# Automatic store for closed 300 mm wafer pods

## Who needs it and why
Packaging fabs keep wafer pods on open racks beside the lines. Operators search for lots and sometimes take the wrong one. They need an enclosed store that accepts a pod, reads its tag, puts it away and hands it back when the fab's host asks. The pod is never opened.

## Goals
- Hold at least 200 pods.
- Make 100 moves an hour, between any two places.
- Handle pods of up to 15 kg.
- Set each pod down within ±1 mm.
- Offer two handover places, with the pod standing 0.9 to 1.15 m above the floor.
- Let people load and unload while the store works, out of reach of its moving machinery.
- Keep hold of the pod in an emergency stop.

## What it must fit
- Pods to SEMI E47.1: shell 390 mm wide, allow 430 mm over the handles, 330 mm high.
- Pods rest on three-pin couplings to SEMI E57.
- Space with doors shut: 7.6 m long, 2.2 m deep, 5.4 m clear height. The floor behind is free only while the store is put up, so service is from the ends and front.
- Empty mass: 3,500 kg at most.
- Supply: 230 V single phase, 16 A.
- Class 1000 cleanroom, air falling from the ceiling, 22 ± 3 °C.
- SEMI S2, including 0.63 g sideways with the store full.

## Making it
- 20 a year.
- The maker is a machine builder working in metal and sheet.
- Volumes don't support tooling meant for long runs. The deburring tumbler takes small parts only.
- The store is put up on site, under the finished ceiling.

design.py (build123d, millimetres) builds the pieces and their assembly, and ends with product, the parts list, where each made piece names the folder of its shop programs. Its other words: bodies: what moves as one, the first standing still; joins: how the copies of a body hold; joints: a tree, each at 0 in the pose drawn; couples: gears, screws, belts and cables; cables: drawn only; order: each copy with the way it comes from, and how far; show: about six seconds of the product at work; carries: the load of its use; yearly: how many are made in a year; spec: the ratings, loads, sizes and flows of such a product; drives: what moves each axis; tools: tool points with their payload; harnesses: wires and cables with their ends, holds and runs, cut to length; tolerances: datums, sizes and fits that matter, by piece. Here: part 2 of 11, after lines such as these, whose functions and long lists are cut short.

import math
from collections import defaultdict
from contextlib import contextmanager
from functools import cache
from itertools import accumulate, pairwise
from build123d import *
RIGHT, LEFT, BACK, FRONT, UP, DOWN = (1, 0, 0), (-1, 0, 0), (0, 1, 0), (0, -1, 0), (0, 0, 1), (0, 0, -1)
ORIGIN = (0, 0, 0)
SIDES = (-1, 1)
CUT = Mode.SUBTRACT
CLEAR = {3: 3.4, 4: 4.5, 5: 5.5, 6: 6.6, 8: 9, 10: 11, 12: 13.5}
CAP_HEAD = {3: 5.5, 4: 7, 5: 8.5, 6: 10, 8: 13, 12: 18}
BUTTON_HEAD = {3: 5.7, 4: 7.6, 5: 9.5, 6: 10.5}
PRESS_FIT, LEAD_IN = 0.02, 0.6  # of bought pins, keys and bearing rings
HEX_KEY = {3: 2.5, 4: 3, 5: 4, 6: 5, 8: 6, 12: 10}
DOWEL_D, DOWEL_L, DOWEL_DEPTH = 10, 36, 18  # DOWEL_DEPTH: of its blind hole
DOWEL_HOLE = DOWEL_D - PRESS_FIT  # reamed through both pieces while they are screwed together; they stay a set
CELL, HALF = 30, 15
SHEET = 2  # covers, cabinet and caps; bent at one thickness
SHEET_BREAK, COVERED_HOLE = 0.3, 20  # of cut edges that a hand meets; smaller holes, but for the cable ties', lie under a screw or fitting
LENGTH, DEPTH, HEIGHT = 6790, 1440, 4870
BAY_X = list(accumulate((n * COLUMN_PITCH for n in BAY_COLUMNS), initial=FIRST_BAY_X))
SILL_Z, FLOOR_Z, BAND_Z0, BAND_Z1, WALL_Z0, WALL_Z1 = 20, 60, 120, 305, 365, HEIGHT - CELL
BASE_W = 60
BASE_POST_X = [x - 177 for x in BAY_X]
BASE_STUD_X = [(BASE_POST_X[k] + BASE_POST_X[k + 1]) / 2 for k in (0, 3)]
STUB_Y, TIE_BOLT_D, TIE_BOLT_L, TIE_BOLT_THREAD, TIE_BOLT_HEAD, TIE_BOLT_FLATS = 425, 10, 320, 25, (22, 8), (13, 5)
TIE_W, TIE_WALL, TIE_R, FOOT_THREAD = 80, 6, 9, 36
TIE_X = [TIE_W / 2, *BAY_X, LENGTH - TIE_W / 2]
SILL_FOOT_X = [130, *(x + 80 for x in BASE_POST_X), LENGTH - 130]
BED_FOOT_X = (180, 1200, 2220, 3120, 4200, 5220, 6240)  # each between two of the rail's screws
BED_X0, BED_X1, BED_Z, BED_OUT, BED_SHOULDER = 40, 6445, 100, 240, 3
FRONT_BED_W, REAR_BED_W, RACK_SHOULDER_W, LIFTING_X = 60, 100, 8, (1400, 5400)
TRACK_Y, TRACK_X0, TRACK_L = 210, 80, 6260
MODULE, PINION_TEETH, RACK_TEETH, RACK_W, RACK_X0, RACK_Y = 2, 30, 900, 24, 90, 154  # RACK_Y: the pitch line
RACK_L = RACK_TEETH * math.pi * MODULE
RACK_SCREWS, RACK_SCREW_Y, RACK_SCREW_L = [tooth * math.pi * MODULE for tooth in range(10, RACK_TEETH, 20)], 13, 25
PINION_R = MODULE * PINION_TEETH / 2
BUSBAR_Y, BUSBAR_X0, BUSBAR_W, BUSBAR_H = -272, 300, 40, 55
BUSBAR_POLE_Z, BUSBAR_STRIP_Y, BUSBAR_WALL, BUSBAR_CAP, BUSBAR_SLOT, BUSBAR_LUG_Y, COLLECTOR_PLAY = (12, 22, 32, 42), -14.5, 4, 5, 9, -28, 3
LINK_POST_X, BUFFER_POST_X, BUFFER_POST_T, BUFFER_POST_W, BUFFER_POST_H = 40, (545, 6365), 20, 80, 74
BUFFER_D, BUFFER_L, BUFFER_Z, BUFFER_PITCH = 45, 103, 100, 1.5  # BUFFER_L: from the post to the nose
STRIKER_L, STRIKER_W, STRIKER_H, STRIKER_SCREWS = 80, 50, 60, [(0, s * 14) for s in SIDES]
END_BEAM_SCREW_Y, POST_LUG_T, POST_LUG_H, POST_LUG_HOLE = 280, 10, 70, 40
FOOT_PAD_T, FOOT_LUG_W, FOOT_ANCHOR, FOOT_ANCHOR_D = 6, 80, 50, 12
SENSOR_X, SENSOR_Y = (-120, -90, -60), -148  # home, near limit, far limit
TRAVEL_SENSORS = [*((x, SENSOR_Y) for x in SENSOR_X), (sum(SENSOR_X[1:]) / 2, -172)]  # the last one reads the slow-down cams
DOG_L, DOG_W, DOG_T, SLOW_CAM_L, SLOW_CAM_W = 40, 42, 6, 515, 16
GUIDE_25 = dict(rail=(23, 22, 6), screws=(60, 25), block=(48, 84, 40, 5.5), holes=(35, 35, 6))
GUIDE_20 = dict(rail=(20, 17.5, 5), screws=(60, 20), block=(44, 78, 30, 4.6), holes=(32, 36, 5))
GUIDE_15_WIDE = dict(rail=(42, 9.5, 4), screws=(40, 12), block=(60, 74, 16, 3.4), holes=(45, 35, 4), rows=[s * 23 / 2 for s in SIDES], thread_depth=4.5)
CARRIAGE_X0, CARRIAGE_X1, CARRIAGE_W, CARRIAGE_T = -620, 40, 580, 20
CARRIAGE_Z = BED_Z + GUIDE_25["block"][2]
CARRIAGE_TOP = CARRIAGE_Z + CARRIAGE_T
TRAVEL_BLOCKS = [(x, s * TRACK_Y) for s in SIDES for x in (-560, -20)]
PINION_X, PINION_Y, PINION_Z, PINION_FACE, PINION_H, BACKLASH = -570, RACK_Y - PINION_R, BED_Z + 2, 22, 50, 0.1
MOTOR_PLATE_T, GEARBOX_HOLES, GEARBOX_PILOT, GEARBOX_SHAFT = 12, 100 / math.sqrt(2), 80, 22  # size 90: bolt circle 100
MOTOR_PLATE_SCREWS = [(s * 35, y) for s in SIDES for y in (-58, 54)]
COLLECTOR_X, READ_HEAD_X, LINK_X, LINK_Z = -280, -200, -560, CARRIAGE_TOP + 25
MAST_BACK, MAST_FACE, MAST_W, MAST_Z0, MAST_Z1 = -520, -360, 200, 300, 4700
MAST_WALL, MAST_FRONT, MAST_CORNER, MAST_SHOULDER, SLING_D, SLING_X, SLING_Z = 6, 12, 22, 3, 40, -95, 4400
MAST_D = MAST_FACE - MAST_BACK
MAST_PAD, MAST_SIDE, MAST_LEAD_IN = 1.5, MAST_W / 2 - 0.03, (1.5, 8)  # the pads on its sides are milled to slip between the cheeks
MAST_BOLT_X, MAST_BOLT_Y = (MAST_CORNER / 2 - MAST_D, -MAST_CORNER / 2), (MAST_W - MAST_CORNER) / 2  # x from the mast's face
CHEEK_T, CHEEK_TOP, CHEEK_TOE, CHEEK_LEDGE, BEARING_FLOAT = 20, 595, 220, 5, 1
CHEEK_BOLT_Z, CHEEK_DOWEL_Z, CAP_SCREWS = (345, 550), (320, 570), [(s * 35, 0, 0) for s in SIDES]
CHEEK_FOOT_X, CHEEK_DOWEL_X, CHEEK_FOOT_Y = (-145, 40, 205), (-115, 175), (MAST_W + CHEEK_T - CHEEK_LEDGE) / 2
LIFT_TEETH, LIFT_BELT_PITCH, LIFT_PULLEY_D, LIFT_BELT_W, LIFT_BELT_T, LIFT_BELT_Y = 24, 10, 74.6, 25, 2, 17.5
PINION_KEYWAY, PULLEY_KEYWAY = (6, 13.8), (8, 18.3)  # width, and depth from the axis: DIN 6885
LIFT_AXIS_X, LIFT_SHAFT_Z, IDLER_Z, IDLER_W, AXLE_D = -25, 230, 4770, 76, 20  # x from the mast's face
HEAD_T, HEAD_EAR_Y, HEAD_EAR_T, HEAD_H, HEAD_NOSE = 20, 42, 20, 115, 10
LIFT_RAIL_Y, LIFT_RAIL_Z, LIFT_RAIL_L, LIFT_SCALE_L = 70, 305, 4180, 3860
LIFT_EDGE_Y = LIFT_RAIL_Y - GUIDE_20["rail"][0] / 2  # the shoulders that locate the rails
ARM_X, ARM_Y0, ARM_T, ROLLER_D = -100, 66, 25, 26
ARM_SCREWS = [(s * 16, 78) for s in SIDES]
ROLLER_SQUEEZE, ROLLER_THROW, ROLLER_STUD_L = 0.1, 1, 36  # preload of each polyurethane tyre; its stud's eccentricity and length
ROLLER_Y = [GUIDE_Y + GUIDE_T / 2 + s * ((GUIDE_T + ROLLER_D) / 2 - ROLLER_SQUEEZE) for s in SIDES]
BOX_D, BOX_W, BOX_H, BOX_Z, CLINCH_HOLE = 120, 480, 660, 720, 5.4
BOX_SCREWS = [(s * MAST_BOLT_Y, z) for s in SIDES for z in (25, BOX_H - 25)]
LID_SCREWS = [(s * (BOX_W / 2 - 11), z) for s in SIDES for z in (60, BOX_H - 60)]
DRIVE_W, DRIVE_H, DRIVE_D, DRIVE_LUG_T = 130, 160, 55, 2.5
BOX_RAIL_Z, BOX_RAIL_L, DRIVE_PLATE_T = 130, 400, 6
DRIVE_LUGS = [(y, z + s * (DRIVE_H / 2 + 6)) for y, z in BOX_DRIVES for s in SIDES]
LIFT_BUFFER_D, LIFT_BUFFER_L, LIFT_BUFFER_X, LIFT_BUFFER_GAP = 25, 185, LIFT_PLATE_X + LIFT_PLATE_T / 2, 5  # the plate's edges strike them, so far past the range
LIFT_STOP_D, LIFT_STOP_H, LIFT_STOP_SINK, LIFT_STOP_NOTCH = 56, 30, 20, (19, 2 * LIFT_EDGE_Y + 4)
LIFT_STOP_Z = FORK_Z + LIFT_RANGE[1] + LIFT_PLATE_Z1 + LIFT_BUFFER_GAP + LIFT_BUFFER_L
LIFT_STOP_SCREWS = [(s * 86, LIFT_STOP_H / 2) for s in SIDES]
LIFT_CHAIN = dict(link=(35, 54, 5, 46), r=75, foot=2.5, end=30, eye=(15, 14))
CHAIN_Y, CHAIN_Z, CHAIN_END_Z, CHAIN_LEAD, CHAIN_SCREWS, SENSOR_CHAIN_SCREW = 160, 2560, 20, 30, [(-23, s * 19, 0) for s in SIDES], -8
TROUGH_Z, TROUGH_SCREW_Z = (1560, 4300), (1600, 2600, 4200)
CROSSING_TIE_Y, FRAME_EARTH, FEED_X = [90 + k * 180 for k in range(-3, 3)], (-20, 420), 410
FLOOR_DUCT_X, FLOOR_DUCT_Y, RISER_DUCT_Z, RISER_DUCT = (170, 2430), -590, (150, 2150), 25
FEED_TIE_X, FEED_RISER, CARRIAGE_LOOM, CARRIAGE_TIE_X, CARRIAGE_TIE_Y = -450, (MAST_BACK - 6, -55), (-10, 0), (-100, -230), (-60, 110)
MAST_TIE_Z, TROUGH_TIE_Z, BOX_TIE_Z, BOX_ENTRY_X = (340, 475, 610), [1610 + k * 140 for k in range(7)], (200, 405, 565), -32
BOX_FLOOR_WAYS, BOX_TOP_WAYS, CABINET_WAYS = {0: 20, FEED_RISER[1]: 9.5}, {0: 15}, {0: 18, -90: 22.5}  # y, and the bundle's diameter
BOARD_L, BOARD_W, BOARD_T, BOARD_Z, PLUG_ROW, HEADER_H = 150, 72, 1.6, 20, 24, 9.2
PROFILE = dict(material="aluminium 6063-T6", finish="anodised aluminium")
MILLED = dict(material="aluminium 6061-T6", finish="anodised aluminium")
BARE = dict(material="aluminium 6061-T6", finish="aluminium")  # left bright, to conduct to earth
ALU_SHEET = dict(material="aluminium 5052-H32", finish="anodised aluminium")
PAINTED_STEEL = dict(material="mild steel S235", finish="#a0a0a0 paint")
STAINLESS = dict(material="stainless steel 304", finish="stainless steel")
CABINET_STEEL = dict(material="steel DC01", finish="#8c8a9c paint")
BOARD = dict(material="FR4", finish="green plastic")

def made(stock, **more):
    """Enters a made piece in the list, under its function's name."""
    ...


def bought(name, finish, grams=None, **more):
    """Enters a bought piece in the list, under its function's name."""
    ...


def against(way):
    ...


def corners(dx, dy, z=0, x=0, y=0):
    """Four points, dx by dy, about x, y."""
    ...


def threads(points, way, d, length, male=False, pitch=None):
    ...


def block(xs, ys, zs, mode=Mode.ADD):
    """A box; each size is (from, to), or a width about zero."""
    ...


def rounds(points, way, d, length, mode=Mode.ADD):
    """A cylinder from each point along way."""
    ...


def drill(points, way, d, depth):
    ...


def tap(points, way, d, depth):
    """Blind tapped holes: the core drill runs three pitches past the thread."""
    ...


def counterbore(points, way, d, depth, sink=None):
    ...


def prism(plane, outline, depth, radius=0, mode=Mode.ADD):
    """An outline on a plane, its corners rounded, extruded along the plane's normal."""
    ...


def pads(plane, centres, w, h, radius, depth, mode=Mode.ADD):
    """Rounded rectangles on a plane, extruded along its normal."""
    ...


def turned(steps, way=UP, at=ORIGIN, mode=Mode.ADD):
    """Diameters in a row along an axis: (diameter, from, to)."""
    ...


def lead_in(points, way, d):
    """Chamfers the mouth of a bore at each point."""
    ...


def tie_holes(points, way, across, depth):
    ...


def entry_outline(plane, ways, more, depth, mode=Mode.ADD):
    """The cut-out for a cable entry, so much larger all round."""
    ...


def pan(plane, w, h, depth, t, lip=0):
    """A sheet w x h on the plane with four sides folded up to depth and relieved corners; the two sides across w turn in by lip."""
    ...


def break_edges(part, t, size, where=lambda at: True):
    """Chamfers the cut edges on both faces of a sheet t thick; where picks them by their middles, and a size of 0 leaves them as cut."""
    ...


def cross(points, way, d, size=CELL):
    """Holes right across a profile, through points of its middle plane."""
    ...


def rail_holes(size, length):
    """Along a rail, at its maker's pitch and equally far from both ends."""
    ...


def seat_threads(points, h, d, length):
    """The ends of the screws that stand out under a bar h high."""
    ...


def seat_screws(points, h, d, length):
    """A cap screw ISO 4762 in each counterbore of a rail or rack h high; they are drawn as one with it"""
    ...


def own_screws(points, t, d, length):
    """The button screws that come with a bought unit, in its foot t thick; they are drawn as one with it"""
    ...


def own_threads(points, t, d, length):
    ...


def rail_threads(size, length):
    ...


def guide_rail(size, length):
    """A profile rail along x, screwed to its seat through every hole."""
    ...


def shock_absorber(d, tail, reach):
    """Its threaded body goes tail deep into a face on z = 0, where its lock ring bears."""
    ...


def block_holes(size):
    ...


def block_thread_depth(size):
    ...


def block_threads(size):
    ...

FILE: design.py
def guide_block(size):
    """A ball block with its end seals and, but for the miniature size, a grease nipple; about the rail's seat."""
    (rail_w, rail_h, _), (w, length, h, gap), d, play, seal = size["rail"], size["block"], size["holes"][2], 0.05, 10
    u, waist = rail_w / 2 + play, 0.12 * rail_h
    flank = [(u, 0), (u, 0.4 * rail_h), (u - waist, 0.52 * rail_h), (u - waist, 0.66 * rail_h), (u, 0.78 * rail_h), (u, rail_h + play)]
    with BuildPart() as part:
        block(length - 2 * seal, w, (gap, h))
        block(length, w - 2, (gap, h - 1))
        prism(Plane.YZ.offset(-length / 2), flank + [(-a, b) for a, b in reversed(flank)], length, mode=CUT)
        drill(block_holes(size), DOWN, d, block_thread_depth(size))
        if size is not GUIDE_15_WIDE:
            turned([(6, 0, 2), (3, 2, 3.5), (4.5, 3.5, 6)], BACK, ((length - seal) / 2, w / 2 - 1, 0.7 * h))
    return part.part


def ring(outside, bore, width):
    with BuildPart() as part:
        rounds([ORIGIN], UP, outside, width)
        drill([ORIGIN], UP, bore, width)
    return part.part


def belt(plane, centres, d, t, width):
    with BuildPart() as part:
        with BuildSketch(plane):
            with Locations((centres / 2, 0)):
                SlotCenterToCenter(centres, d + 2 * t)
                SlotCenterToCenter(centres, d, mode=CUT)
        extrude(amount=width / 2, both=True)
    return part.part


def servo_socket(plane, size, length):
    """The mouth of a motor's socket, which looks toward its tail; the smallest motor has a lead at its side."""
    return tuple(plane.from_local_coords((0, size / 2 + 14, 0.9 * length) if size > 40 else (-4, 0.675 * size, 0.6 * length)))


def servo_body(plane, size, length):
    """A servo motor from its flange along the plane's normal: stator, encoder cap, and one outlet for power, brake and encoder."""
    c, a = size / 2, 0.22 * size
    prism(plane, [(c, -a), (c, a), (a, c), (-a, c), (-c, a), (-c, -a), (-a, -c), (a, -c)], 0.8 * length)
    rounds([plane.origin], plane.z_dir, 0.9 * size, length)
    pads(plane.offset(0.5 * length), [(0, c)], 0.4 * size, 0.35 * size, 2, 0.2 * length)
    if size > 40:
        rounds([servo_socket(plane, size, length)], -plane.z_dir, 21, 0.35 * length)


def chain_height(size):
    """Between the faces that the two ends are screwed to."""
    return 2 * (size["r"] + size["foot"]) + size["link"][0]


def chain_eye(size):
    """Where an end bracket grips the cables."""
    return size["eye"][1] / 2 - size["end"], 0, size["foot"] + size["link"][0] / 2


def chain_end(size):
    """An end bracket on z = 0, which the chain leaves toward +x."""
    (h, w, _, _), (bundle, length), foot, end = size["link"], size["eye"], size["foot"], size["end"]
    block((-end, h / 2), w + foot + 0.2, (0, foot + h))
    block((length - end, h / 2), w + 0.2 * (size is LIFT_CHAIN), (foot, foot + h), CUT)
    cross([chain_eye(size)], RIGHT, bundle, length)
    if size is LIFT_CHAIN:
        drill(CHAIN_SCREWS, UP, 5, 12)
    else:
        drill([(SENSOR_CHAIN_SCREW, 0, 0)], UP, CLEAR[3], foot)


def energy_chain(size, reach):
    """With its fixed end bracket; the moving end lies reach further along x, and the bend beyond that."""
    (h, w, wall, pitch), r, middle, bend_x = size["link"], size["r"], chain_eye(size)[2], reach + CHAIN_LEAD
    with BuildLine() as line:
        Line((0, middle), (bend_x, middle))
        CenterArc((bend_x, middle + r), r, -90, 180)
        Line((bend_x, middle + 2 * r), (reach, middle + 2 * r))
    path = line.wire()
    links = round(path.length / pitch)
    pivots = [Location(path @ (k / links), math.degrees(math.atan2((path % (k / links)).Y, (path % (k / links)).X))) for k in range(1, links)]
    with BuildPart() as part:
        chain_end(size)
        for less, mode in ((0, Mode.ADD), (wall, CUT)):
            with BuildSketch(Plane.XZ) as side:
                trace(path.edges(), line_width=h - 2 * less)
                if less:
                    with Locations(*pivots):
                        Rectangle(pitch / 2, 2 * h)  # the gaps between the crossbars
            extrude(side.sketch, w / 2 - less, both=True, mode=mode)
    return part.part


def cable_entry(ways):
    """A split rubber plate whose groove takes a sheet that lies on z = 0."""
    with BuildPart() as part:
        for z, more, depth in ((-8, 4, 8), (0, 0, SHEET), (SHEET, 0.8, 3)):
            entry_outline(Plane.XY.offset(z), ways, more, depth)
        for y, d in ways.items():
            cross([(0, y, 0)], UP, d)
    return part.part


def cable_gland(d, bore):
    with BuildPart() as part:
        turned([(d, -9, 0), (d + 3, 0, 1.3 * d)])
        fillet(part.edges().sort_by(Axis.Z)[-1], 3)
        for top in (4, d):
            hexagon(top, d + 4, 4)
        cross([ORIGIN], UP, bore, 3 * d)
    return part.part


def lock_nut(d, across, h):
    with BuildPart() as part:
        hexagon(h, across, h)
        drill([ORIGIN], UP, d, h)
    return part.part


def top_hat_screws(length):
    return [(s * (length / 2 - 8), 0) for s in SIDES], 1, 4, 6


def top_hat_rail(length):
    flank = [(12.5, 1), (12.5, 7.5), (17.5, 7.5), (17.5, 6.5), (13.5, 6.5), (13.5, 0)]
    with BuildPart() as part:
        prism(Plane.YZ.offset(-length / 2), flank + [(-y, z) for y, z in reversed(flank)], length)
        own_screws(*top_hat_screws(length))
    return part.part


def bare_board():
    with BuildPart() as part:
        block(BOARD_L, BOARD_W, (0, BOARD_T))
    return part.part


def hexagon(z, across, depth, mode=Mode.ADD, at=(0, 0)):
    """From z downward."""
    with BuildSketch(Plane((*at, z))) as sketch:
        RegularPolygon(across / 2, 6, major_radius=False)
    extrude(sketch.sketch, -depth, mode=mode)


def hex_socket(z, across, depth):
    hexagon(z, across, depth, CUT)


def make_cap_screw(d, length):
    with BuildPart() as part:
        turned([(d, -length, 0), (CAP_HEAD[d], 0, d)])
        hex_socket(d, HEX_KEY[d], 0.55 * d)
    return part.part


def make_button_screw(d, length):
    r, h = BUTTON_HEAD[d] / 2, 0.55 * d
    with BuildPart() as part:
        with BuildSketch(Plane.XZ):
            Polygon((0, -length), (d / 2, -length), (d / 2, 0), (r, 0), (r, 0.15 * h), (0.85 * r, 0.55 * h), (0.45 * r, h), (0, h), align=None)
        revolve(axis=Axis.Z)
        hex_socket(h, HEX_KEY.get(d - 1, 2), 0.35 * d)
    return part.part


def make_flat_screw(d, length):
    with BuildPart() as part:
        with BuildSketch(Plane.XZ):
            Polygon((0, -length), (d / 2, -length), (d / 2, -0.62 * d), (1.12 * d, 0), (0, 0), align=None)
        revolve(axis=Axis.Z)
        hex_socket(0, HEX_KEY[d - 1], 0.4 * d)
    return part.part


def make_set_screw(d, length):
    with BuildPart() as part:
        turned([(d, -length, 0)])
        hex_socket(0, d / 2, d / 2)
    return part.part


# ================================================================ Floor frame and track

@made(PAINTED_STEEL)
def make_sill():
    h = FLOOR_Z - SILL_Z
    with BuildPart() as part:
        block((0, LENGTH), BASE_W, (0, h))
        drill([(x, 0, 0) for x in SILL_FOOT_X], UP, 16, h)
        tap([(x, 0, h) for x in BASE_POST_X + BASE_STUD_X], DOWN, TIE_BOLT_D, 20)
        tap([(x, 0, h) for x in LIFTING_X], DOWN, 12, 24)  # for eye bolts
    return part.part


def floor_tube(tapped, side):
    """A cross tie with holes (x, y, thread) tapped in its upper wall; cables that cross under the track are tied to one side."""
    h, length = FLOOR_Z - SILL_Z, DEPTH - 2 * BASE_W
    with BuildPart() as part:
        pads(Plane.XZ.offset(-length / 2), [(0, h / 2)], TIE_W, h, TIE_R, length)
        pads(Plane.XZ.offset(-length / 2), [(0, h / 2)], TIE_W - 2 * TIE_WALL, h - 2 * TIE_WALL, TIE_R - TIE_WALL, length, CUT)
        for x, y, d in tapped:
            drill([(x, y, h)], DOWN, d, TIE_WALL)
        tie_holes([(side * TIE_W / 2, y, h / 2) for y in CROSSING_TIE_Y], (-side, 0, 0), UP, TIE_WALL)
    return part.part


@made(PAINTED_STEEL)
def make_floor_tie():
    return floor_tube([(0, BUSBAR_Y + BUSBAR_LUG_Y, 6), (0, FLOOR_DUCT_Y, 6), (*FRAME_EARTH, 6)], -1)


@made(PAINTED_STEEL)
def make_end_tie():
    return floor_tube([(HALF - TIE_X[0], s * END_BEAM_SCREW_Y, 5) for s in SIDES], 1)


def bed_bar(side, width):
    """A track bed about its rail's line, with the shoulder that the rail is pushed against. Both beds are milled in one set-up, once the frame is welded and stress relieved."""
    h, out, length = BED_Z - FLOOR_Z, BED_OUT - TRACK_Y, BED_X1 - BED_X0
    block((0, length), (side * out, side * (out - width)), (0, h))
    block((0, length), (side * out, side * GUIDE_25["rail"][0] / 2), (h, h + BED_SHOULDER))
    tap([(TRACK_X0 - BED_X0 + x, 0, h) for x in rail_holes(GUIDE_25, TRACK_L)], DOWN, 6, 14)
    drill([(x - BED_X0, 0, 0) for x in BED_FOOT_X], UP, 16, h)


@made(PAINTED_STEEL)
def make_front_bed():
    with BuildPart() as part:
        bed_bar(-1, FRONT_BED_W)
    return part.part


@made(PAINTED_STEEL)
def make_rear_bed():
    """A second shoulder backs the rack."""
    h, rack_back = BED_Z - FLOOR_Z, RACK_Y + RACK_W - MODULE - TRACK_Y
    with BuildPart() as part:
        bed_bar(1, REAR_BED_W)
        block((0, BED_X1 - BED_X0), (rack_back, rack_back + RACK_SHOULDER_W), (h, h + BED_SHOULDER))
        tap([(RACK_X0 - BED_X0 + x, RACK_Y + RACK_SCREW_Y - TRACK_Y, h) for x in RACK_SCREWS], DOWN, 6, 14)
    return part.part


@made(PAINTED_STEEL, threads=threads([(0, 0, BUFFER_Z - FLOOR_Z)], RIGHT, BUFFER_D, BUFFER_POST_T, pitch=BUFFER_PITCH))
def make_buffer_post():
    """Carries a shock absorber; the carriage passes over both."""
    with BuildPart() as part:
        block((0, BUFFER_POST_T), BUFFER_POST_W, (0, BUFFER_POST_H))
        drill([(0, 0, BUFFER_Z - FLOOR_Z)], RIGHT, BUFFER_D, BUFFER_POST_T)
    return part.part


@made(PAINTED_STEEL)
def make_link_post():
    """Carries the fixed head of the optical link."""
    top = CARRIAGE_TOP - FLOOR_Z
    with BuildPart() as part:
        block((0, BUFFER_POST_T), BUFFER_POST_W, (0, top))
        tap([(BUFFER_POST_T / 2, s * 30, top) for s in SIDES], DOWN, 4, 12)
    return part.part


@made(PAINTED_STEEL)
def make_limit_dog(edge_break=SHEET_BREAK):
    """A vane welded to the front bed; the end of the travel is x = 0. Its tab trips the home and limit sensors."""
    with BuildPart() as part:
        prism(Plane.XY.offset(-DOG_T / 2), [(-DOG_L, 0), (SLOW_CAM_L, 0), (SLOW_CAM_L, SLOW_CAM_W), (0, SLOW_CAM_W), (0, DOG_W), (-DOG_L, DOG_W)], DOG_T, 2)
        break_edges(part, DOG_T, edge_break)
    return part.part


@made(PAINTED_STEEL)
def make_post_lug():
    """Stands on a floor tie; an inner post is bolted to it."""
    with BuildPart() as part:
        block(POST_LUG_T, CELL, (0, POST_LUG_H))
        cross([(0, 0, POST_LUG_HOLE)], RIGHT, 6, POST_LUG_T)
    return part.part


def levelling_foot(seat):
    """Its lock nut bears on the frame at the height seat."""
    turned([(50, 0, FOOT_PAD_T), (16, FOOT_PAD_T, seat + FOOT_THREAD)])
    hexagon(11, 17, 5)
    hexagon(seat, 24, 8)


@bought("levelling foot M16 x 40 with lock nut, stainless pad with a lug 80 x 6, 15 kN, and wedge anchor M12 x 95", "stainless steel", 590,
        threads=threads([(0, 0, SILL_Z)], UP, 16, FOOT_THREAD, male=True))
def make_sill_foot():
    """The anchor is set through the lug, 70 deep in the floor, once the frame is level and before the walls go up.
     Its stud, washer and nut are drawn as one with the foot"""
    anchor = (0, FOOT_ANCHOR, 0)
    with BuildPart() as part:
        levelling_foot(SILL_Z)
        pads(Plane.XY, [(0, FOOT_ANCHOR / 2)], FOOT_LUG_W, FOOT_ANCHOR + 52, 20, FOOT_PAD_T)
        drill([anchor], UP, FOOT_ANCHOR_D + 2, FOOT_PAD_T)
        turned([(FOOT_ANCHOR_D, 0, 25), (24, FOOT_PAD_T, FOOT_PAD_T + 2.5)], at=anchor)
        hexagon(FOOT_PAD_T + 13, 18, 10.5, at=anchor[:2])
    return part.part


@bought("levelling foot M16 x 80 with lock nut, stainless pad 50, 15 kN", "stainless steel", 290, threads=threads([(0, 0, FLOOR_Z)], UP, 16, FOOT_THREAD, male=True))
def make_bed_foot():
    with BuildPart() as part:
        levelling_foot(FLOOR_Z)
    return part.part


TRAVEL_GUIDE = "linear guide size 25, butt-jointed rail 6260 with 104 screws M6x25, two sealed blocks, cleanroom grease"


@bought(TRAVEL_GUIDE, "steel", 20900, threads=rail_threads(GUIDE_25, TRACK_L))
def make_travel_rail():
    return guide_rail(GUIDE_25, TRACK_L)


@bought(TRAVEL_GUIDE, "steel", 510, threads=block_threads(GUIDE_25))
def make_travel_block():
    return guide_block(GUIDE_25)


RACK_SEAT = [(x, RACK_SCREW_Y) for x in RACK_SCREWS], RACK_W, 6, RACK_SCREW_L


@bought("ground rack module 2, 24 x 24, hardened, matched set of three lengths, 900 teeth, with 45 screws M6x25", "blackened steel", 23100, threads=seat_threads(*RACK_SEAT))
def make_rack():
    pitch, slope, tip, root = math.pi * MODULE, math.tan(math.radians(20)), -MODULE, 1.25 * MODULE
    tooth = [(pitch / 4 - root * slope, root), (pitch / 4 - tip * slope, tip), (3 * pitch / 4 + tip * slope, tip), (3 * pitch / 4 + root * slope, root)]
    with BuildPart() as part:
        prism(Plane.XY, [(0, root), *((k * pitch + x, y) for k in range(RACK_TEETH) for x, y in tooth), (RACK_L, root), (RACK_L, RACK_W + tip), (0, RACK_W + tip)], RACK_W)
        seat_screws(*RACK_SEAT)
    return part.part


@bought("hydraulic shock absorber M45 x 1.5, stroke 23, 370 J, with lock ring", "blackened steel", 1130, threads=threads([ORIGIN], DOWN, BUFFER_D, 42, male=True, pitch=BUFFER_PITCH))
def make_buffer():
    return shock_absorber(BUFFER_D, 42, BUFFER_L)


BUSBAR = "enclosed conductor rail, 4 poles 230 V 25 A, side entry with sealing lips, IP44, five screws M6x10, and collector trolley with twin brushes"
BUSBAR_SCREWS = [(x - BUSBAR_X0, BUSBAR_LUG_Y) for x in BAY_X], BUSBAR_WALL, 6, 10


@bought(BUSBAR, "#c4c4c4 plastic", 10500, threads=own_threads(*BUSBAR_SCREWS))
def make_conductor_rail():
    """Shut on top; its slot faces the front bed."""
    length, inside, middle = BED_X1 - BUSBAR_X0, BUSBAR_W / 2 - BUSBAR_WALL, BUSBAR_H / 2
    run, lugs = (BUSBAR_CAP, length - BUSBAR_CAP), BUSBAR_SCREWS[0]
    with BuildPart() as part:
        block((0, length), BUSBAR_W, (0, BUSBAR_H))
        block(run, 2 * inside, (BUSBAR_WALL, BUSBAR_H - BUSBAR_WALL), CUT)
        for z in BUSBAR_POLE_Z:
            block(run, (-inside, BUSBAR_STRIP_Y), (z - 3, z + 3))  # copper strips
        block(run, (0, BUSBAR_W), (middle - BUSBAR_SLOT / 2, middle + BUSBAR_SLOT / 2), CUT)
        pads(Plane.XZ.offset(BUSBAR_W / 2), [(FEED_X - BUSBAR_X0 - 50, middle)], 100, BUSBAR_H - 6, 4, 40)  # line feed
        pads(Plane.XY, [(x, y + 2) for x, y in lugs], 30, 20, 2, BUSBAR_WALL)
        own_screws(*BUSBAR_SCREWS)
    return part.part


@bought(BUSBAR, "black plastic", 450, threads=threads([(s * 25, 0, CARRIAGE_Z - FLOOR_Z) for s in SIDES], DOWN, 5, 12))
def make_collector():
    top, room, t = CARRIAGE_Z - FLOOR_Z, BUSBAR_WALL + COLLECTOR_PLAY, BUSBAR_SLOT - COLLECTOR_PLAY
    arm_y, arm_z = BUSBAR_W / 2 + COLLECTOR_PLAY, (BUSBAR_H - t) / 2
    with BuildPart() as part:
        block(160, (-8, BUSBAR_W / 2 - room), (room, BUSBAR_H - room))
        pads(Plane.XZ, [(s * 35, z) for s in SIDES for z in BUSBAR_POLE_Z], 40, 4, 1, -BUSBAR_STRIP_Y)  # two sprung brushes on each pole
        block(70, (0, arm_y), (arm_z, arm_z + t))
        block(70, (arm_y, arm_y + t), (arm_z, top))
        block(70, (-15, arm_y), (top - 18, top))
        drill([(s * 25, 0, top) for s in SIDES], DOWN, 5, 12)
    return part.part


@bought("magnetic scale tape 10 x 1.5, 5700 long, self-adhesive", "black plastic", 350)
def make_travel_scale():
    with BuildPart() as part:
        block((0, 5700), (0, 1.5), 10)
    return part.part


@bought("magnetic read head 24 V, 5 um, on its holder", "black plastic", 110, threads=threads([(s * 15, 0, 0) for s in SIDES], DOWN, 4, 12))
def make_travel_read_head():
    with BuildPart() as part:
        block(45, 16, (BED_Z - CARRIAGE_Z - 18, 0))
        rounds([ORIGIN], UP, 12, CARRIAGE_T + 4)
        drill([(s * 15, 0, 0) for s in SIDES], DOWN, 4, 12)
    return part.part


@bought("inductive sensor M12 x 1, 24 V PNP", "stainless steel", 35, threads=threads([ORIGIN], UP, 12, 58, male=True, pitch=1))
def make_travel_sensor():
    with BuildPart() as part:
        turned([(12, 0, 58), (18, 58, 62), (10, 62, 74)])
    return part.part


LINK_SOCKETS = [(0, s * 12, 58) for s in SIDES]
LINK_SCREWS = [(0, s * 30) for s in SIDES], 4, 4, 12


@bought("optical data link head, 100 Mbit/s, 24 V 3 W, with two screws M4x12", "#30508c plastic", 220, threads=own_threads(*LINK_SCREWS))
def make_data_link():
    """Looks along +x."""
    with BuildPart() as part:
        block(20, 72, (0, 4))
        pads(Plane.XY, [(7, 0)], 50, 46, 4, 50)
        rounds([(32, 0, LINK_Z - CARRIAGE_TOP)], RIGHT, 30, 3)
        rounds(LINK_SOCKETS, DOWN, 12, 10)
        own_screws(*LINK_SCREWS)
    return part.part


# ================================================================ Carriage and travel drive

DOG_Y = FRONT_BED_W - BED_OUT
READ_HEAD_Y = BED_OUT + 10.5
CHEEK_Y = (MAST_W + CHEEK_T) / 2


@made(MILLED, threads=threads([(LIFT_BUFFER_X, 0, 0)], UP, LIFT_BUFFER_D, CARRIAGE_T, pitch=BUFFER_PITCH))
def make_carriage():
    t = CARRIAGE_T
    with BuildPart() as part:
        pads(Plane.XY, [((CARRIAGE_X0 + CARRIAGE_X1) / 2, 0)], CARRIAGE_X1 - CARRIAGE_X0, CARRIAGE_W, 20, t)
        pads(Plane.XY, [(-170, s * 47) for s in SIDES], 200, 50, 20, t, CUT)  # lets the air fall through
        counterbore([p for x, y in TRAVEL_BLOCKS for p in corners(*GUIDE_25["holes"][:2], t, x, y)], DOWN, 6, t)
        for xs, d in ((CHEEK_FOOT_X, CLEAR[12]), (CHEEK_DOWEL_X, DOWEL_HOLE)):
            drill([(MAST_FACE + x, s * CHEEK_FOOT_Y, 0) for x in xs for s in SIDES], UP, d, t)
        drill([(PINION_X, PINION_Y, 0)], UP, 70, t)
        drill([(PINION_X + x, PINION_Y + y, 0) for x, y in MOTOR_PLATE_SCREWS], UP, 6, t)
        drill([(x, y, 0) for x, y in TRAVEL_SENSORS], UP, 12, t)
        drill([(LIFT_BUFFER_X, 0, 0)], UP, LIFT_BUFFER_D, t)
        counterbore([(x, y, t) for x, y in STRIKER_SCREWS], DOWN, 8, t)
        drill([(COLLECTOR_X + s * 25, BUSBAR_Y, 0) for s in SIDES], UP, CLEAR[5], t)
        drill([(READ_HEAD_X + s * 15, READ_HEAD_Y, 0) for s in SIDES], UP, CLEAR[4], t)
        tap([(LINK_X, s * 30, t) for s in SIDES], DOWN, 4, 12)
        drill([(COLLECTOR_X, BUSBAR_Y, 0), (READ_HEAD_X, READ_HEAD_Y, 0)], UP, 16, t)
        tie_holes([(FEED_TIE_X, BUSBAR_Y, 0)] + [(x, CARRIAGE_LOOM[1], 0) for x in CARRIAGE_TIE_X], UP, BACK, t)
        tie_holes([(CARRIAGE_LOOM[0], y, 0) for y in CARRIAGE_TIE_Y] + [(FEED_RISER[0], SENSOR_Y, 0)], UP, RIGHT, t)
    return part.part


@made(MILLED)
def make_striker():
    """Hangs under the carriage, and meets a shock absorber 2 past each end of the travel."""
    with BuildPart() as part:
        block(STRIKER_L, STRIKER_W, (-STRIKER_H, 0))
        tap([(x, y, 0) for x, y in STRIKER_SCREWS], DOWN, 8, 22)
    return part.part


@made(MILLED)
def make_travel_motor_plate():
    """Slotted, to set the pinion's backlash."""
    with BuildPart() as part:
        with BuildSketch():
            with Locations((0, -2)):
                RectangleRounded(96, 134, 6)
            Circle(GEARBOX_PILOT / 2, mode=CUT)
            with Locations(*MOTOR_PLATE_SCREWS):
                SlotCenterToCenter(3, CLEAR[6], rotation=90, mode=CUT)
        extrude(amount=MOTOR_PLATE_T)
        drill(corners(GEARBOX_HOLES, GEARBOX_HOLES), UP, 6, MOTOR_PLATE_T)
    return part.part


TRAVEL_SERVO = Plane((0, 0, 115), x_dir=LEFT), 80, 160
TRAVEL_MOTOR = "servo motor 230 V 750 W 2.39 N m 3000 rpm, 5000 at most, with brake and planetary gearbox 7:1"


@bought(TRAVEL_MOTOR, "black paint", 6600)
def make_travel_motor_case():
    with BuildPart() as part:
        pads(Plane.XY, [(0, 0)], 90, 90, 8, 10)
        turned([(GEARBOX_PILOT - 0.1, -5, 0), (80, 10, 85), (86, 85, 115)])
        servo_body(*TRAVEL_SERVO)
        drill(corners(GEARBOX_HOLES, GEARBOX_HOLES), UP, CLEAR[6], 10)
        turned([(GEARBOX_SHAFT + 0.1, -5, 40)], mode=CUT)
    return part.part


@bought(TRAVEL_MOTOR, "steel", 400)
def make_travel_motor_shaft():
    with BuildPart() as part:
        turned([(GEARBOX_SHAFT, -56, 40)])
        block((0, GEARBOX_SHAFT / 2 + 2.5), 6, (-53, -22))  # key 6 x 6, DIN 6885
    return part.part


@made(dict(material="steel C45", finish="blackened steel"))
def make_pinion():
    """Keyed to the gearbox shaft; its teeth are induction hardened, and one points along +x."""
    angle = math.radians(20)
    base, root, tip = PINION_R * math.cos(angle), PINION_R - 1.25 * MODULE, PINION_R + MODULE

    def flank(r, side):
        roll = math.acos(min(base / r, 1))
        half = (math.pi * MODULE / 2 - BACKLASH) / (2 * PINION_R) + math.tan(angle) - angle - math.tan(roll) + roll
        return r * math.cos(half), side * r * math.sin(half)

    with BuildSketch() as tooth:
        with BuildLine():
            for s in SIDES:
                ThreePointArc(flank(base, s), flank(PINION_R, s), flank(tip, s))
            Line(flank(tip, -1), flank(tip, 1))
            Polyline(flank(base, 1), flank(root - 1, 1), flank(root - 1, -1), flank(base, -1))
        make_face()
    with BuildPart() as part:
        with BuildSketch():
            Circle(root)
            with PolarLocations(0, PINION_TEETH):
                add(tooth.sketch)
        extrude(amount=PINION_FACE)
        turned([(44, PINION_FACE, PINION_H)])
        fillet(part.faces().filter_by(Plane.XY).sort_by(Axis.Z)[1].inner_wires()[0].edges(), 1)
        chamfer(part.faces().sort_by(Axis.Z)[-1].edges(), 1)
        drill([ORIGIN], UP, GEARBOX_SHAFT, PINION_H)
        lead_in([(0, 0, PINION_H)], DOWN, GEARBOX_SHAFT)
        block((0, PINION_KEYWAY[1]), PINION_KEYWAY[0], (0, PINION_H), CUT)
        drill([(0, 0, 37)], RIGHT, 5, 22)
    return part.part


# ================================================================ Mast and lift drive: x from the mast's face

def cheek(side):
    """A gusset that holds the mast and a bearing of the lift shaft; side is the way its outer face looks. Dowels locate it on the carriage and take the mast's moment.
    An overrun into a buffer at full speed, 25 kN m, puts 19 kN on each of the mast's dowels and 27 kN on an end screw of the foot, which yields at 38."""
    top, shaft, face, inward = CHEEK_TOP - CARRIAGE_TOP, LIFT_SHAFT_Z - CARRIAGE_TOP, side * CHEEK_T / 2, (0, -side, 0)
    flange, thick = corners(GEARBOX_HOLES, GEARBOX_HOLES) if side < 0 else CAP_SCREWS, CHEEK_T + CHEEK_LEDGE
    with BuildPart() as part:
        prism(Plane.XZ.offset((side * CHEEK_LEDGE - thick) / 2), [(-MAST_D, 0), (CHEEK_TOE, 0), (CHEEK_TOE, 40), (0, top), (-MAST_D, top)], thick, 3)
        block((-MAST_D, CHEEK_TOE), (-face, face - side * thick), (MAST_Z0 - CARRIAGE_TOP, top), CUT)  # the mast stands on this ledge
        turned([(52, 0, 15 + BEARING_FLOAT * (side > 0)), (46, 15, thick)], inward, (LIFT_AXIS_X, face, shaft), CUT)  # seat of a 6205, H7; the rear one floats
        lead_in([(LIFT_AXIS_X, face, shaft)], inward, 52)
        drill([(x, face, z - CARRIAGE_TOP) for x in MAST_BOLT_X for z in CHEEK_BOLT_Z], inward, CLEAR[8], CHEEK_T)
        tap([(LIFT_AXIS_X + u, face, shaft + v) for u, v, _ in flange], inward, 6, 17)
        drill([(x, face, z - CARRIAGE_TOP) for x in MAST_BOLT_X for z in CHEEK_DOWEL_Z], inward, DOWEL_HOLE, CHEEK_T)
        tap([(x, side * (CHEEK_FOOT_Y - CHEEK_Y), 0) for x in CHEEK_FOOT_X], UP, 12, 33)
        drill([(x, side * (CHEEK_FOOT_Y - CHEEK_Y), 0) for x in CHEEK_DOWEL_X], UP, DOWEL_HOLE, DOWEL_DEPTH)
    return part.part


@made(MILLED)
def make_front_cheek():
    return cheek(-1)


@made(MILLED)
def make_rear_cheek():
    return cheek(1)


@bought("dowel pin DIN 7979 D 10 m6 x 36, hardened, with an M6 thread to draw it", "steel", 19)
def make_cheek_dowel():
    with BuildPart() as part:
        turned([(DOWEL_D, -DOWEL_L, 0)])
        chamfer(part.edges().sort_by(Axis.Z)[0], 1)
        drill([ORIGIN], DOWN, 5, 12)
    return part.part


SHAFT_SHOULDER, SHAFT_END, JOURNAL_D = MAST_W / 2 + CHEEK_T - 15, MAST_W / 2 + CHEEK_T, 25.015  # journals m5 for two 6205
SHAFT_TIP, HUB_SEAT_D, CENTRE_DEPTH = -195, 24.98, 4
LIFT_KEYS = ((0, 15), (-160, 12.5))  # y of each key, and the shaft's radius there


@made(dict(material="steel C45", finish="blackened steel"))
def make_lift_shaft():
    with BuildPart() as part:
        turned([(HUB_SEAT_D, SHAFT_TIP, -SHAFT_END), (29.98, -SHAFT_SHOULDER, SHAFT_SHOULDER)], BACK)
        for way in (FRONT, BACK):
            turned([(24.4, SHAFT_SHOULDER, SHAFT_SHOULDER + 2), (JOURNAL_D, SHAFT_SHOULDER + 2, SHAFT_END)], way)  # grinding relief, journal
        rims = part.edges().filter_by(GeomType.CIRCLE)
        chamfer([*rims.sort_by(SortBy.RADIUS)[-2:], *(rims.sort_by(Axis.Y)[k] for k in (0, -1))], LEAD_IN)
        with Locations(facing((0, SHAFT_TIP, 0), BACK), facing((0, SHAFT_END, 0), FRONT)):
            Cone(CENTRE_DEPTH * math.tan(math.radians(30)), 0, CENTRE_DEPTH, align=(Align.CENTER, Align.CENTER, Align.MIN), mode=CUT)  # centre holes
        for y, r in LIFT_KEYS:
            with BuildSketch(Plane((0, y, r - 4))):
                SlotOverall(40, 8 - PRESS_FIT, rotation=90)  # keyway P9
            extrude(amount=4, mode=CUT)
    return part.part


@bought("parallel key DIN 6885 A 8 x 7 x 40", "steel", 17)
def make_shaft_key():
    with BuildPart() as part:
        with BuildSketch():
            SlotOverall(40, 8, rotation=90)
        extrude(amount=7)
    return part.part

def pulley_section():
    """Pulley bar AT10, 24 teeth."""
    r = LIFT_PULLEY_D / 2
    with BuildSketch() as section:
        Circle(r)
        with PolarLocations(r, LIFT_TEETH):
            Polygon((-2.4, -2.6), (0.2, -3.8), (0.2, 3.8), (-2.4, 2.6), align=None, mode=CUT)
        fillet(section.vertices(), 0.5)
    return section.sketch


@made(MILLED)
def make_lift_pulley():
    """Wide enough for both belts; the flanged idler tracks them."""
    section = Plane.ZX * pulley_section()
    with BuildPart() as part:
        extrude(section, IDLER_W / 2, both=True)
        cross([ORIGIN], BACK, 30, IDLER_W)
        for s in SIDES:
            lead_in([(0, s * IDLER_W / 2, 0)], (0, -s, 0), 30)
        block(PULLEY_KEYWAY[0], IDLER_W, (0, PULLEY_KEYWAY[1]), CUT)
        drill([ORIGIN], UP, 6, LIFT_PULLEY_D / 2)
    return part.part


@bought("BEARING 6205", "steel")
def make_lift_bearing_inner():
    return ring(33.6, 25, 15)


@bought("BEARING 6205", "steel")
def make_lift_bearing_outer():
    return ring(52, 34.2, 15)


@made(MILLED)
def make_bearing_cap():
    with BuildPart() as part:
        turned([(86, 0, 8)], BACK)
        chamfer(part.edges().sort_by(Axis.Y)[-1], 1)
        drill([ORIGIN], BACK, 54, 2 * BEARING_FLOAT)
        drill(CAP_SCREWS, BACK, CLEAR[6], 8)
    return part.part


LIFT_SERVO = Plane((0, -92, 105), x_dir=BACK), 80, 185
LIFT_MOTOR = "servo motor 230 V 1000 W 3.18 N m 3000 rpm with spring brake and hollow-shaft bevel planetary gearbox 10:1"


@bought(LIFT_MOTOR, "black paint", 8600)
def make_lift_motor_case():
    with BuildPart() as part:
        pads(Plane.XZ, [(0, 0)], 90, 90, 8, 10)
        turned([(80, 10, 50)], FRONT)
        pads(Plane.XZ.offset(50), [(0, 0)], 84, 84, 38, 84)
        rounds([(0, -92, 0)], UP, 56, 60)
        pads(Plane.XY.offset(60), [(0, -92)], 80, 80, 8, 45)
        servo_body(*LIFT_SERVO)
        drill([(u, 0, v) for u, v, _ in corners(GEARBOX_HOLES, GEARBOX_HOLES)], FRONT, CLEAR[6], 10)
        turned([(42.1, 0, 82), (60.1, 19.9, 70.1)], FRONT, mode=CUT)
    return part.part


@bought(LIFT_MOTOR, "steel", 1100)
def make_lift_motor_hub():
    with BuildPart() as part:
        turned([(42, 1, 81), (60, 20, 70)], FRONT)
        drill([ORIGIN], FRONT, 25, 81)
        block(8, (-81, 0), (0, 15.8), CUT)
    return part.part


def mast_section():
    """A box extrusion with solid corners for the bolts and a thick face; it has stock for the rails' seats and on the corners' pads."""
    w, c = MAST_W / 2, MAST_CORNER
    pad, wall = w + MAST_PAD, w - MAST_PAD
    skin = [(-MAST_D, pad), (c - MAST_D, pad), (c + 6 - MAST_D, wall), (-c - 6, wall), (-c, pad), (MAST_SHOULDER, pad), (MAST_SHOULDER, LIFT_EDGE_Y - 6), (0, LIFT_EDGE_Y - 10)]
    room = [(-MAST_FRONT, w - c), (-c, w - c), (-c, wall - MAST_WALL), (c - MAST_D, wall - MAST_WALL), (c - MAST_D, w - c), (MAST_WALL - MAST_D, w - c)]
    with BuildSketch() as section:
        for half, mode in ((skin[::-1], Mode.ADD), (room, CUT)):
            Polygon(*half, *((x, -y) for x, y in reversed(half)), align=None, mode=mode)
        fillet(section.vertices(), 2)
    return section.sketch


@made(PROFILE)
def make_mast():
    h, w, section, (lead, rise) = MAST_Z1 - MAST_Z0, MAST_SIDE, mast_section(), MAST_LEAD_IN
    with BuildPart() as part:
        extrude(section, h, dir=UP)
        for s in SIDES:
            block((0, MAST_SHOULDER), (s * LIFT_EDGE_Y, s * MAST_W), (0, h), CUT)
            prism(Plane.YZ.offset(-MAST_D), [(s * (w - lead), 0), (s * MAST_W, 0), (s * MAST_W, h), (s * w, h), (s * w, rise)], MAST_D, mode=CUT)
        cross([(SLING_X, 0, SLING_Z - MAST_Z0)], BACK, SLING_D, MAST_W)  # for a lifting bar
        drill([(0, s * LIFT_RAIL_Y, LIFT_RAIL_Z - MAST_Z0 + z) for s in SIDES for z in rail_holes(GUIDE_20, LIFT_RAIL_L)], LEFT, 5, MAST_FRONT)
        drill([(0, y, LIFT_STOP_Z + z - MAST_Z0) for y, z in LIFT_STOP_SCREWS], LEFT, 8, MAST_CORNER)
        for s in SIDES:
            tap([(x, s * w, z - MAST_Z0) for x in MAST_BOLT_X for z in CHEEK_BOLT_Z], (0, -s, 0), 8, 17)
            drill([(x, s * w, z - MAST_Z0) for x in MAST_BOLT_X for z in CHEEK_DOWEL_Z], (0, -s, 0), DOWEL_HOLE, DOWEL_DEPTH)
        tap([(x, s * MAST_BOLT_Y, h) for x in MAST_BOLT_X for s in SIDES], DOWN, 8, 22)
        tap([(-MAST_D, y, BOX_Z - MAST_Z0 + z) for y, z in BOX_SCREWS], RIGHT, 6, 14)
        tap([(-MAST_D, MAST_BOLT_Y, z - MAST_Z0) for z in TROUGH_SCREW_Z], RIGHT, 5, 12)
        tie_holes([(-MAST_D, y, z - MAST_Z0) for y in BOX_FLOOR_WAYS for z in MAST_TIE_Z], RIGHT, BACK, MAST_WALL)
    return part.part


LIFT_GUIDE = "linear guide size 20, rail 4180 with 70 screws M5x20, two sealed blocks, cleanroom grease"


@bought(LIFT_GUIDE, "steel", 9550, threads=rail_threads(GUIDE_20, LIFT_RAIL_L))
def make_lift_rail():
    return guide_rail(GUIDE_20, LIFT_RAIL_L)


@bought(LIFT_GUIDE, "steel", 300, threads=block_threads(GUIDE_20))
def make_lift_block():
    return guide_block(GUIDE_20)


@made(MILLED, threads=threads([(LIFT_BUFFER_X - MAST_FACE, 0, 0)], UP, LIFT_BUFFER_D, LIFT_STOP_H, pitch=BUFFER_PITCH))
def make_lift_stop():
    """Bridges the belts under the mast's head, and carries the upper shock absorber."""
    depth, width = LIFT_STOP_NOTCH
    with BuildPart() as part:
        block((0, LIFT_STOP_D), MAST_W, (0, LIFT_STOP_H))
        pads(Plane.XY, [(0, 0)], 2 * depth, width, 11, LIFT_STOP_H, CUT)
        drill([(LIFT_BUFFER_X - MAST_FACE, 0, 0)], UP, LIFT_BUFFER_D, LIFT_STOP_H)
        counterbore([(LIFT_STOP_D, y, z) for y, z in LIFT_STOP_SCREWS], LEFT, 8, LIFT_STOP_D, LIFT_STOP_SINK)
    return part.part


@bought("hydraulic shock absorber M25 x 1.5, stroke 40, 110 J, with lock ring", "blackened steel", 400, threads=threads([ORIGIN], DOWN, LIFT_BUFFER_D, 18, male=True, pitch=BUFFER_PITCH))
def make_lift_buffer():
    return shock_absorber(LIFT_BUFFER_D, 18, LIFT_BUFFER_L)


@made(MILLED, finish="#b4b4cc paint")
def make_mast_head():
    """Caps the mast; the idler's axle is drawn up in the slots of its two ears to tension the belts."""
    axle = IDLER_Z - MAST_Z1
    with BuildPart() as part:
        block((-MAST_D, HEAD_NOSE), MAST_W, (0, HEAD_T))
        with BuildSketch(*(Plane.XZ.offset(-y) for y in (HEAD_EAR_Y + HEAD_EAR_T, -HEAD_EAR_Y))) as ears:
            Polygon((-MAST_D, 0), (HEAD_NOSE, 0), (HEAD_NOSE, HEAD_H - 15), (-5, HEAD_H), (-50, HEAD_H), (-120, HEAD_T), (-MAST_D, HEAD_T), align=None)
            fillet([v for v in ears.vertices() if v.Y > 0 and v.X > -MAST_D], 12)
        extrude(amount=HEAD_EAR_T)
        pads(Plane.XY, [(LIFT_AXIS_X, 0)], 100, IDLER_W, 9, HEAD_T, CUT)
        with BuildSketch(Plane.XZ):
            with Locations((LIFT_AXIS_X, axle + 3)):
                SlotCenterToCenter(16, AXLE_D + 0.1, rotation=90)
        extrude(amount=MAST_W / 2, both=True, mode=CUT)
        drill([(LIFT_AXIS_X, s * (HEAD_EAR_Y + HEAD_EAR_T / 2), axle) for s in SIDES], UP, CLEAR[8], HEAD_H)
        counterbore([(x, s * MAST_BOLT_Y, HEAD_T) for x in MAST_BOLT_X for s in SIDES], DOWN, 8, HEAD_T)
        drill([(ARM_X + x, y, 0) for x, y in ARM_SCREWS], UP, 8, HEAD_T)
    return part.part


@made(MILLED)
def make_lift_idler():
    w = IDLER_W / 2
    with BuildPart() as part:
        turned([(LIFT_PULLEY_D, -w, w), (86, -w, 6 - w), (86, -3, 3), (86, w - 6, w)], BACK)
        turned([(41, -w, w), (47 - PRESS_FIT, -w, 14 - w), (47 - PRESS_FIT, w - 14, w)], BACK, mode=CUT)  # seats of two 6204, N7
        for s in SIDES:
            lead_in([(0, s * w, 0)], (0, -s, 0), 47 - PRESS_FIT)
    return part.part


@made(STAINLESS)
def make_idler_axle():
    end = HEAD_EAR_Y + HEAD_EAR_T + 2
    with BuildPart() as part:
        turned([(AXLE_D, -end, end)], BACK)  # ground h6 for two 6204
        chamfer(part.edges().filter_by(GeomType.CIRCLE), 1)
        cross([(0, s * (HEAD_EAR_Y + HEAD_EAR_T / 2), 0) for s in SIDES], UP, 8)
    return part.part


@made(STAINLESS)
def make_idler_spacer():
    return ring(27, 20.2, HEAD_EAR_Y - IDLER_W / 2 - 0.1)


@bought("BEARING 6204", "steel")
def make_idler_bearing_inner():
    return ring(28.6, 20, 14)


@bought("BEARING 6204", "steel")
def make_idler_bearing_outer():
    return ring(47, 29.2, 14)


@bought("timing belt 25 AT10, polyurethane with steel cords", "black rubber", 1450, material="rubber PU")
def make_lift_belt():
    return belt(Plane.ZX, IDLER_Z - LIFT_SHAFT_Z, LIFT_PULLEY_D, LIFT_BELT_T, LIFT_BELT_W)


@made(MILLED, finish="black paint")
def make_roller_arm():
    end = ROLLER_Y[1] + 14
    with BuildPart() as part:
        prism(Plane.XY, [(-30, ARM_Y0), (30, ARM_Y0), (30, 110), (18, end), (-18, end), (-30, 110)], ARM_T, 4)
        counterbore([(x, y, ARM_T) for x, y in ARM_SCREWS], DOWN, 8, ARM_T)
        drill([(ROLLER_THROW, y, 0) for y in ROLLER_Y], UP, 10.2, ARM_T)
    return part.part


TOP_ROLLER = "cam follower 26, eccentric stud M10, sealed, polyurethane tyre"


@bought(TOP_ROLLER, "steel", 50, threads=threads([(ROLLER_THROW, 0, -ROLLER_STUD_L)], UP, 10, 15, male=True))
def make_roller_stud():
    """About the roller's axis. A spanner on its hexagon turns it in the arm's plain hole, and holds it while the nut is tightened."""
    with BuildPart() as part:
        turned([(10, 0, 22), (17, 22, 25)])
        hexagon(8, 17, 8)
        rounds([(ROLLER_THROW, 0, 0)], DOWN, 10, ROLLER_STUD_L)
    return part.part


@bought("ISO4032 M10", "stainless steel")
def make_roller_nut():
    return lock_nut(10, 16, 8.4)


@bought(TOP_ROLLER, "#5a5a6e rubber", 30, material="rubber PU")
def make_top_roller():
    return ring(ROLLER_D, 10.1, 13.8)


@made(CABINET_STEEL)
def make_drive_box():
    """On the back of the mast, open toward -x; the mast takes the drives' heat."""
    with BuildPart() as part:
        pan(Plane((0, 0, BOX_H / 2), x_dir=FRONT, z_dir=LEFT), BOX_W, BOX_H, BOX_D, SHEET, lip=20)
        drill([(0, y, z) for y, z in BOX_SCREWS], LEFT, CLEAR[6], SHEET)
        drill([(-BOX_D, y, z) for y, z in LID_SCREWS], RIGHT, CLINCH_HOLE, SHEET)
        for z, ways in ((0, BOX_FLOOR_WAYS), (BOX_H - SHEET, BOX_TOP_WAYS)):
            entry_outline(Plane((BOX_ENTRY_X, 0, z)), ways, 0, SHEET, CUT)
    return part.part


@bought("CLINCH M4", "zinc steel")
def make_clinch_nut():
    with BuildPart() as part:
        turned([(CLINCH_HOLE, -0.9, 0), (7.9, 0, 2)])
        cross([ORIGIN], UP, 4)
    return part.part


@bought("split cable entry plate, EPDM, for 20 and 9.5", "black rubber", 45, material="rubber EPDM")
def make_box_floor_entry():
    return cable_entry(BOX_FLOOR_WAYS)


@bought("split cable entry plate, EPDM, for 15", "black rubber", 15, material="rubber EPDM")
def make_box_top_entry():
    return cable_entry(BOX_TOP_WAYS)


@made(BARE)
def make_drive_plate():
    """Carries the robot's drives and spreads their heat; it earths the box, whose paint is masked under it."""
    with BuildPart() as part:
        pads(Plane.YZ.offset(-DRIVE_PLATE_T), [(0, BOX_H / 2)], BOX_W - 60, BOX_H - 24, 6, DRIVE_PLATE_T)
        drill([(0, y, z) for y, z in BOX_SCREWS], LEFT, CLEAR[6], DRIVE_PLATE_T)
        drill([(0, y, z) for y, z in DRIVE_LUGS] + [(0, s * (BOX_RAIL_L / 2 - 8), BOX_RAIL_Z) for s in SIDES], LEFT, 4, DRIVE_PLATE_T)
        tie_holes([(0, 0, z) for z in BOX_TIE_Z], LEFT, BACK, DRIVE_PLATE_T)
        pads(Plane.YZ.offset(-2.5), [(0, z) for z in BOX_TIE_Z], 30, 22, 7, 2.5, CUT)  # the ties pass behind the plate
    return part.part


@made(ALU_SHEET)
def make_drive_box_lid():
    with BuildPart() as part:
        pads(Plane.YZ.offset(-SHEET), [(0, BOX_H / 2)], BOX_W, BOX_H, 4, SHEET)
        pads(Plane.YZ.offset(-SHEET), [(s * 85, z + k * 12) for s in SIDES for z in (40, BOX_H - 76) for k in range(4)], 140, 5, 2, SHEET, CUT)
        drill([(0, y, z) for y, z in LID_SCREWS], LEFT, CLEAR[4], SHEET)
    return part.part


DRIVE_SOCKETS = {  # the plug, the mouth and the way that it looks, its width and height
    "mains": ("pluggable 5.08 3", (40, 0, DRIVE_D + 2), UP, 16, 15),
    **{name: (plug, (DRIVE_W / 2 + 2, y, 22), RIGHT, w, 13) for name, plug, y, w in (
        ("motor", "pluggable 5.08 8", 12.5, 41), ("control", "pluggable 3.81 9", -28, 35), ("scale", "pluggable 3.81 8", -63.5, 30), ("net in", "RJ45", 46, 14), ("net out", "RJ45", 68, 14))},
}
DRIVE_SCREWS = [(0, s * (DRIVE_H / 2 + 6)) for s in SIDES], DRIVE_LUG_T, 4, 8


@bought("servo drive 230 V, to 1 kW, 24 V logic, with braking resistor, dynamic brake, safe brake output and a two-channel safe stop input (SS1, then torque off); two screws M4x8",
        "dark grey plastic", 1100, threads=own_threads(*DRIVE_SCREWS))
def make_servo_drive():
    """Lies flat on z = 0, its lugs along y."""
    with BuildPart() as part:
        block(30, DRIVE_H + 24, (0, DRIVE_LUG_T))
        block(DRIVE_W, DRIVE_H, (0, DRIVE_D))
        for k in range(6):
            block((8 * k - 55, 8 * k - 51), DRIVE_H, (DRIVE_D - 20, DRIVE_D), CUT)  # cooling fins
        for _, mouth, out, w, h in DRIVE_SOCKETS.values():
            pads(Plane(mouth, x_dir=BACK, z_dir=against(out)), [(0, 0)], w + 2, h + 2, 0.5, 2)
        own_screws(*DRIVE_SCREWS)
    return part.part


@bought("top-hat rail 35 x 7.5, EN 60715, 400 long, with two screws M4x6", "zinc steel", 140, threads=own_threads(*top_hat_screws(BOX_RAIL_L)))
def make_box_rail():
    return top_hat_rail(BOX_RAIL_L)


@made(BOARD)
def make_robot_board():
    """Fuses and feeds the robot's sensors and shows their states; its relay lets travel, lift and turn run fast only with the fork retracted."""
    return bare_board()
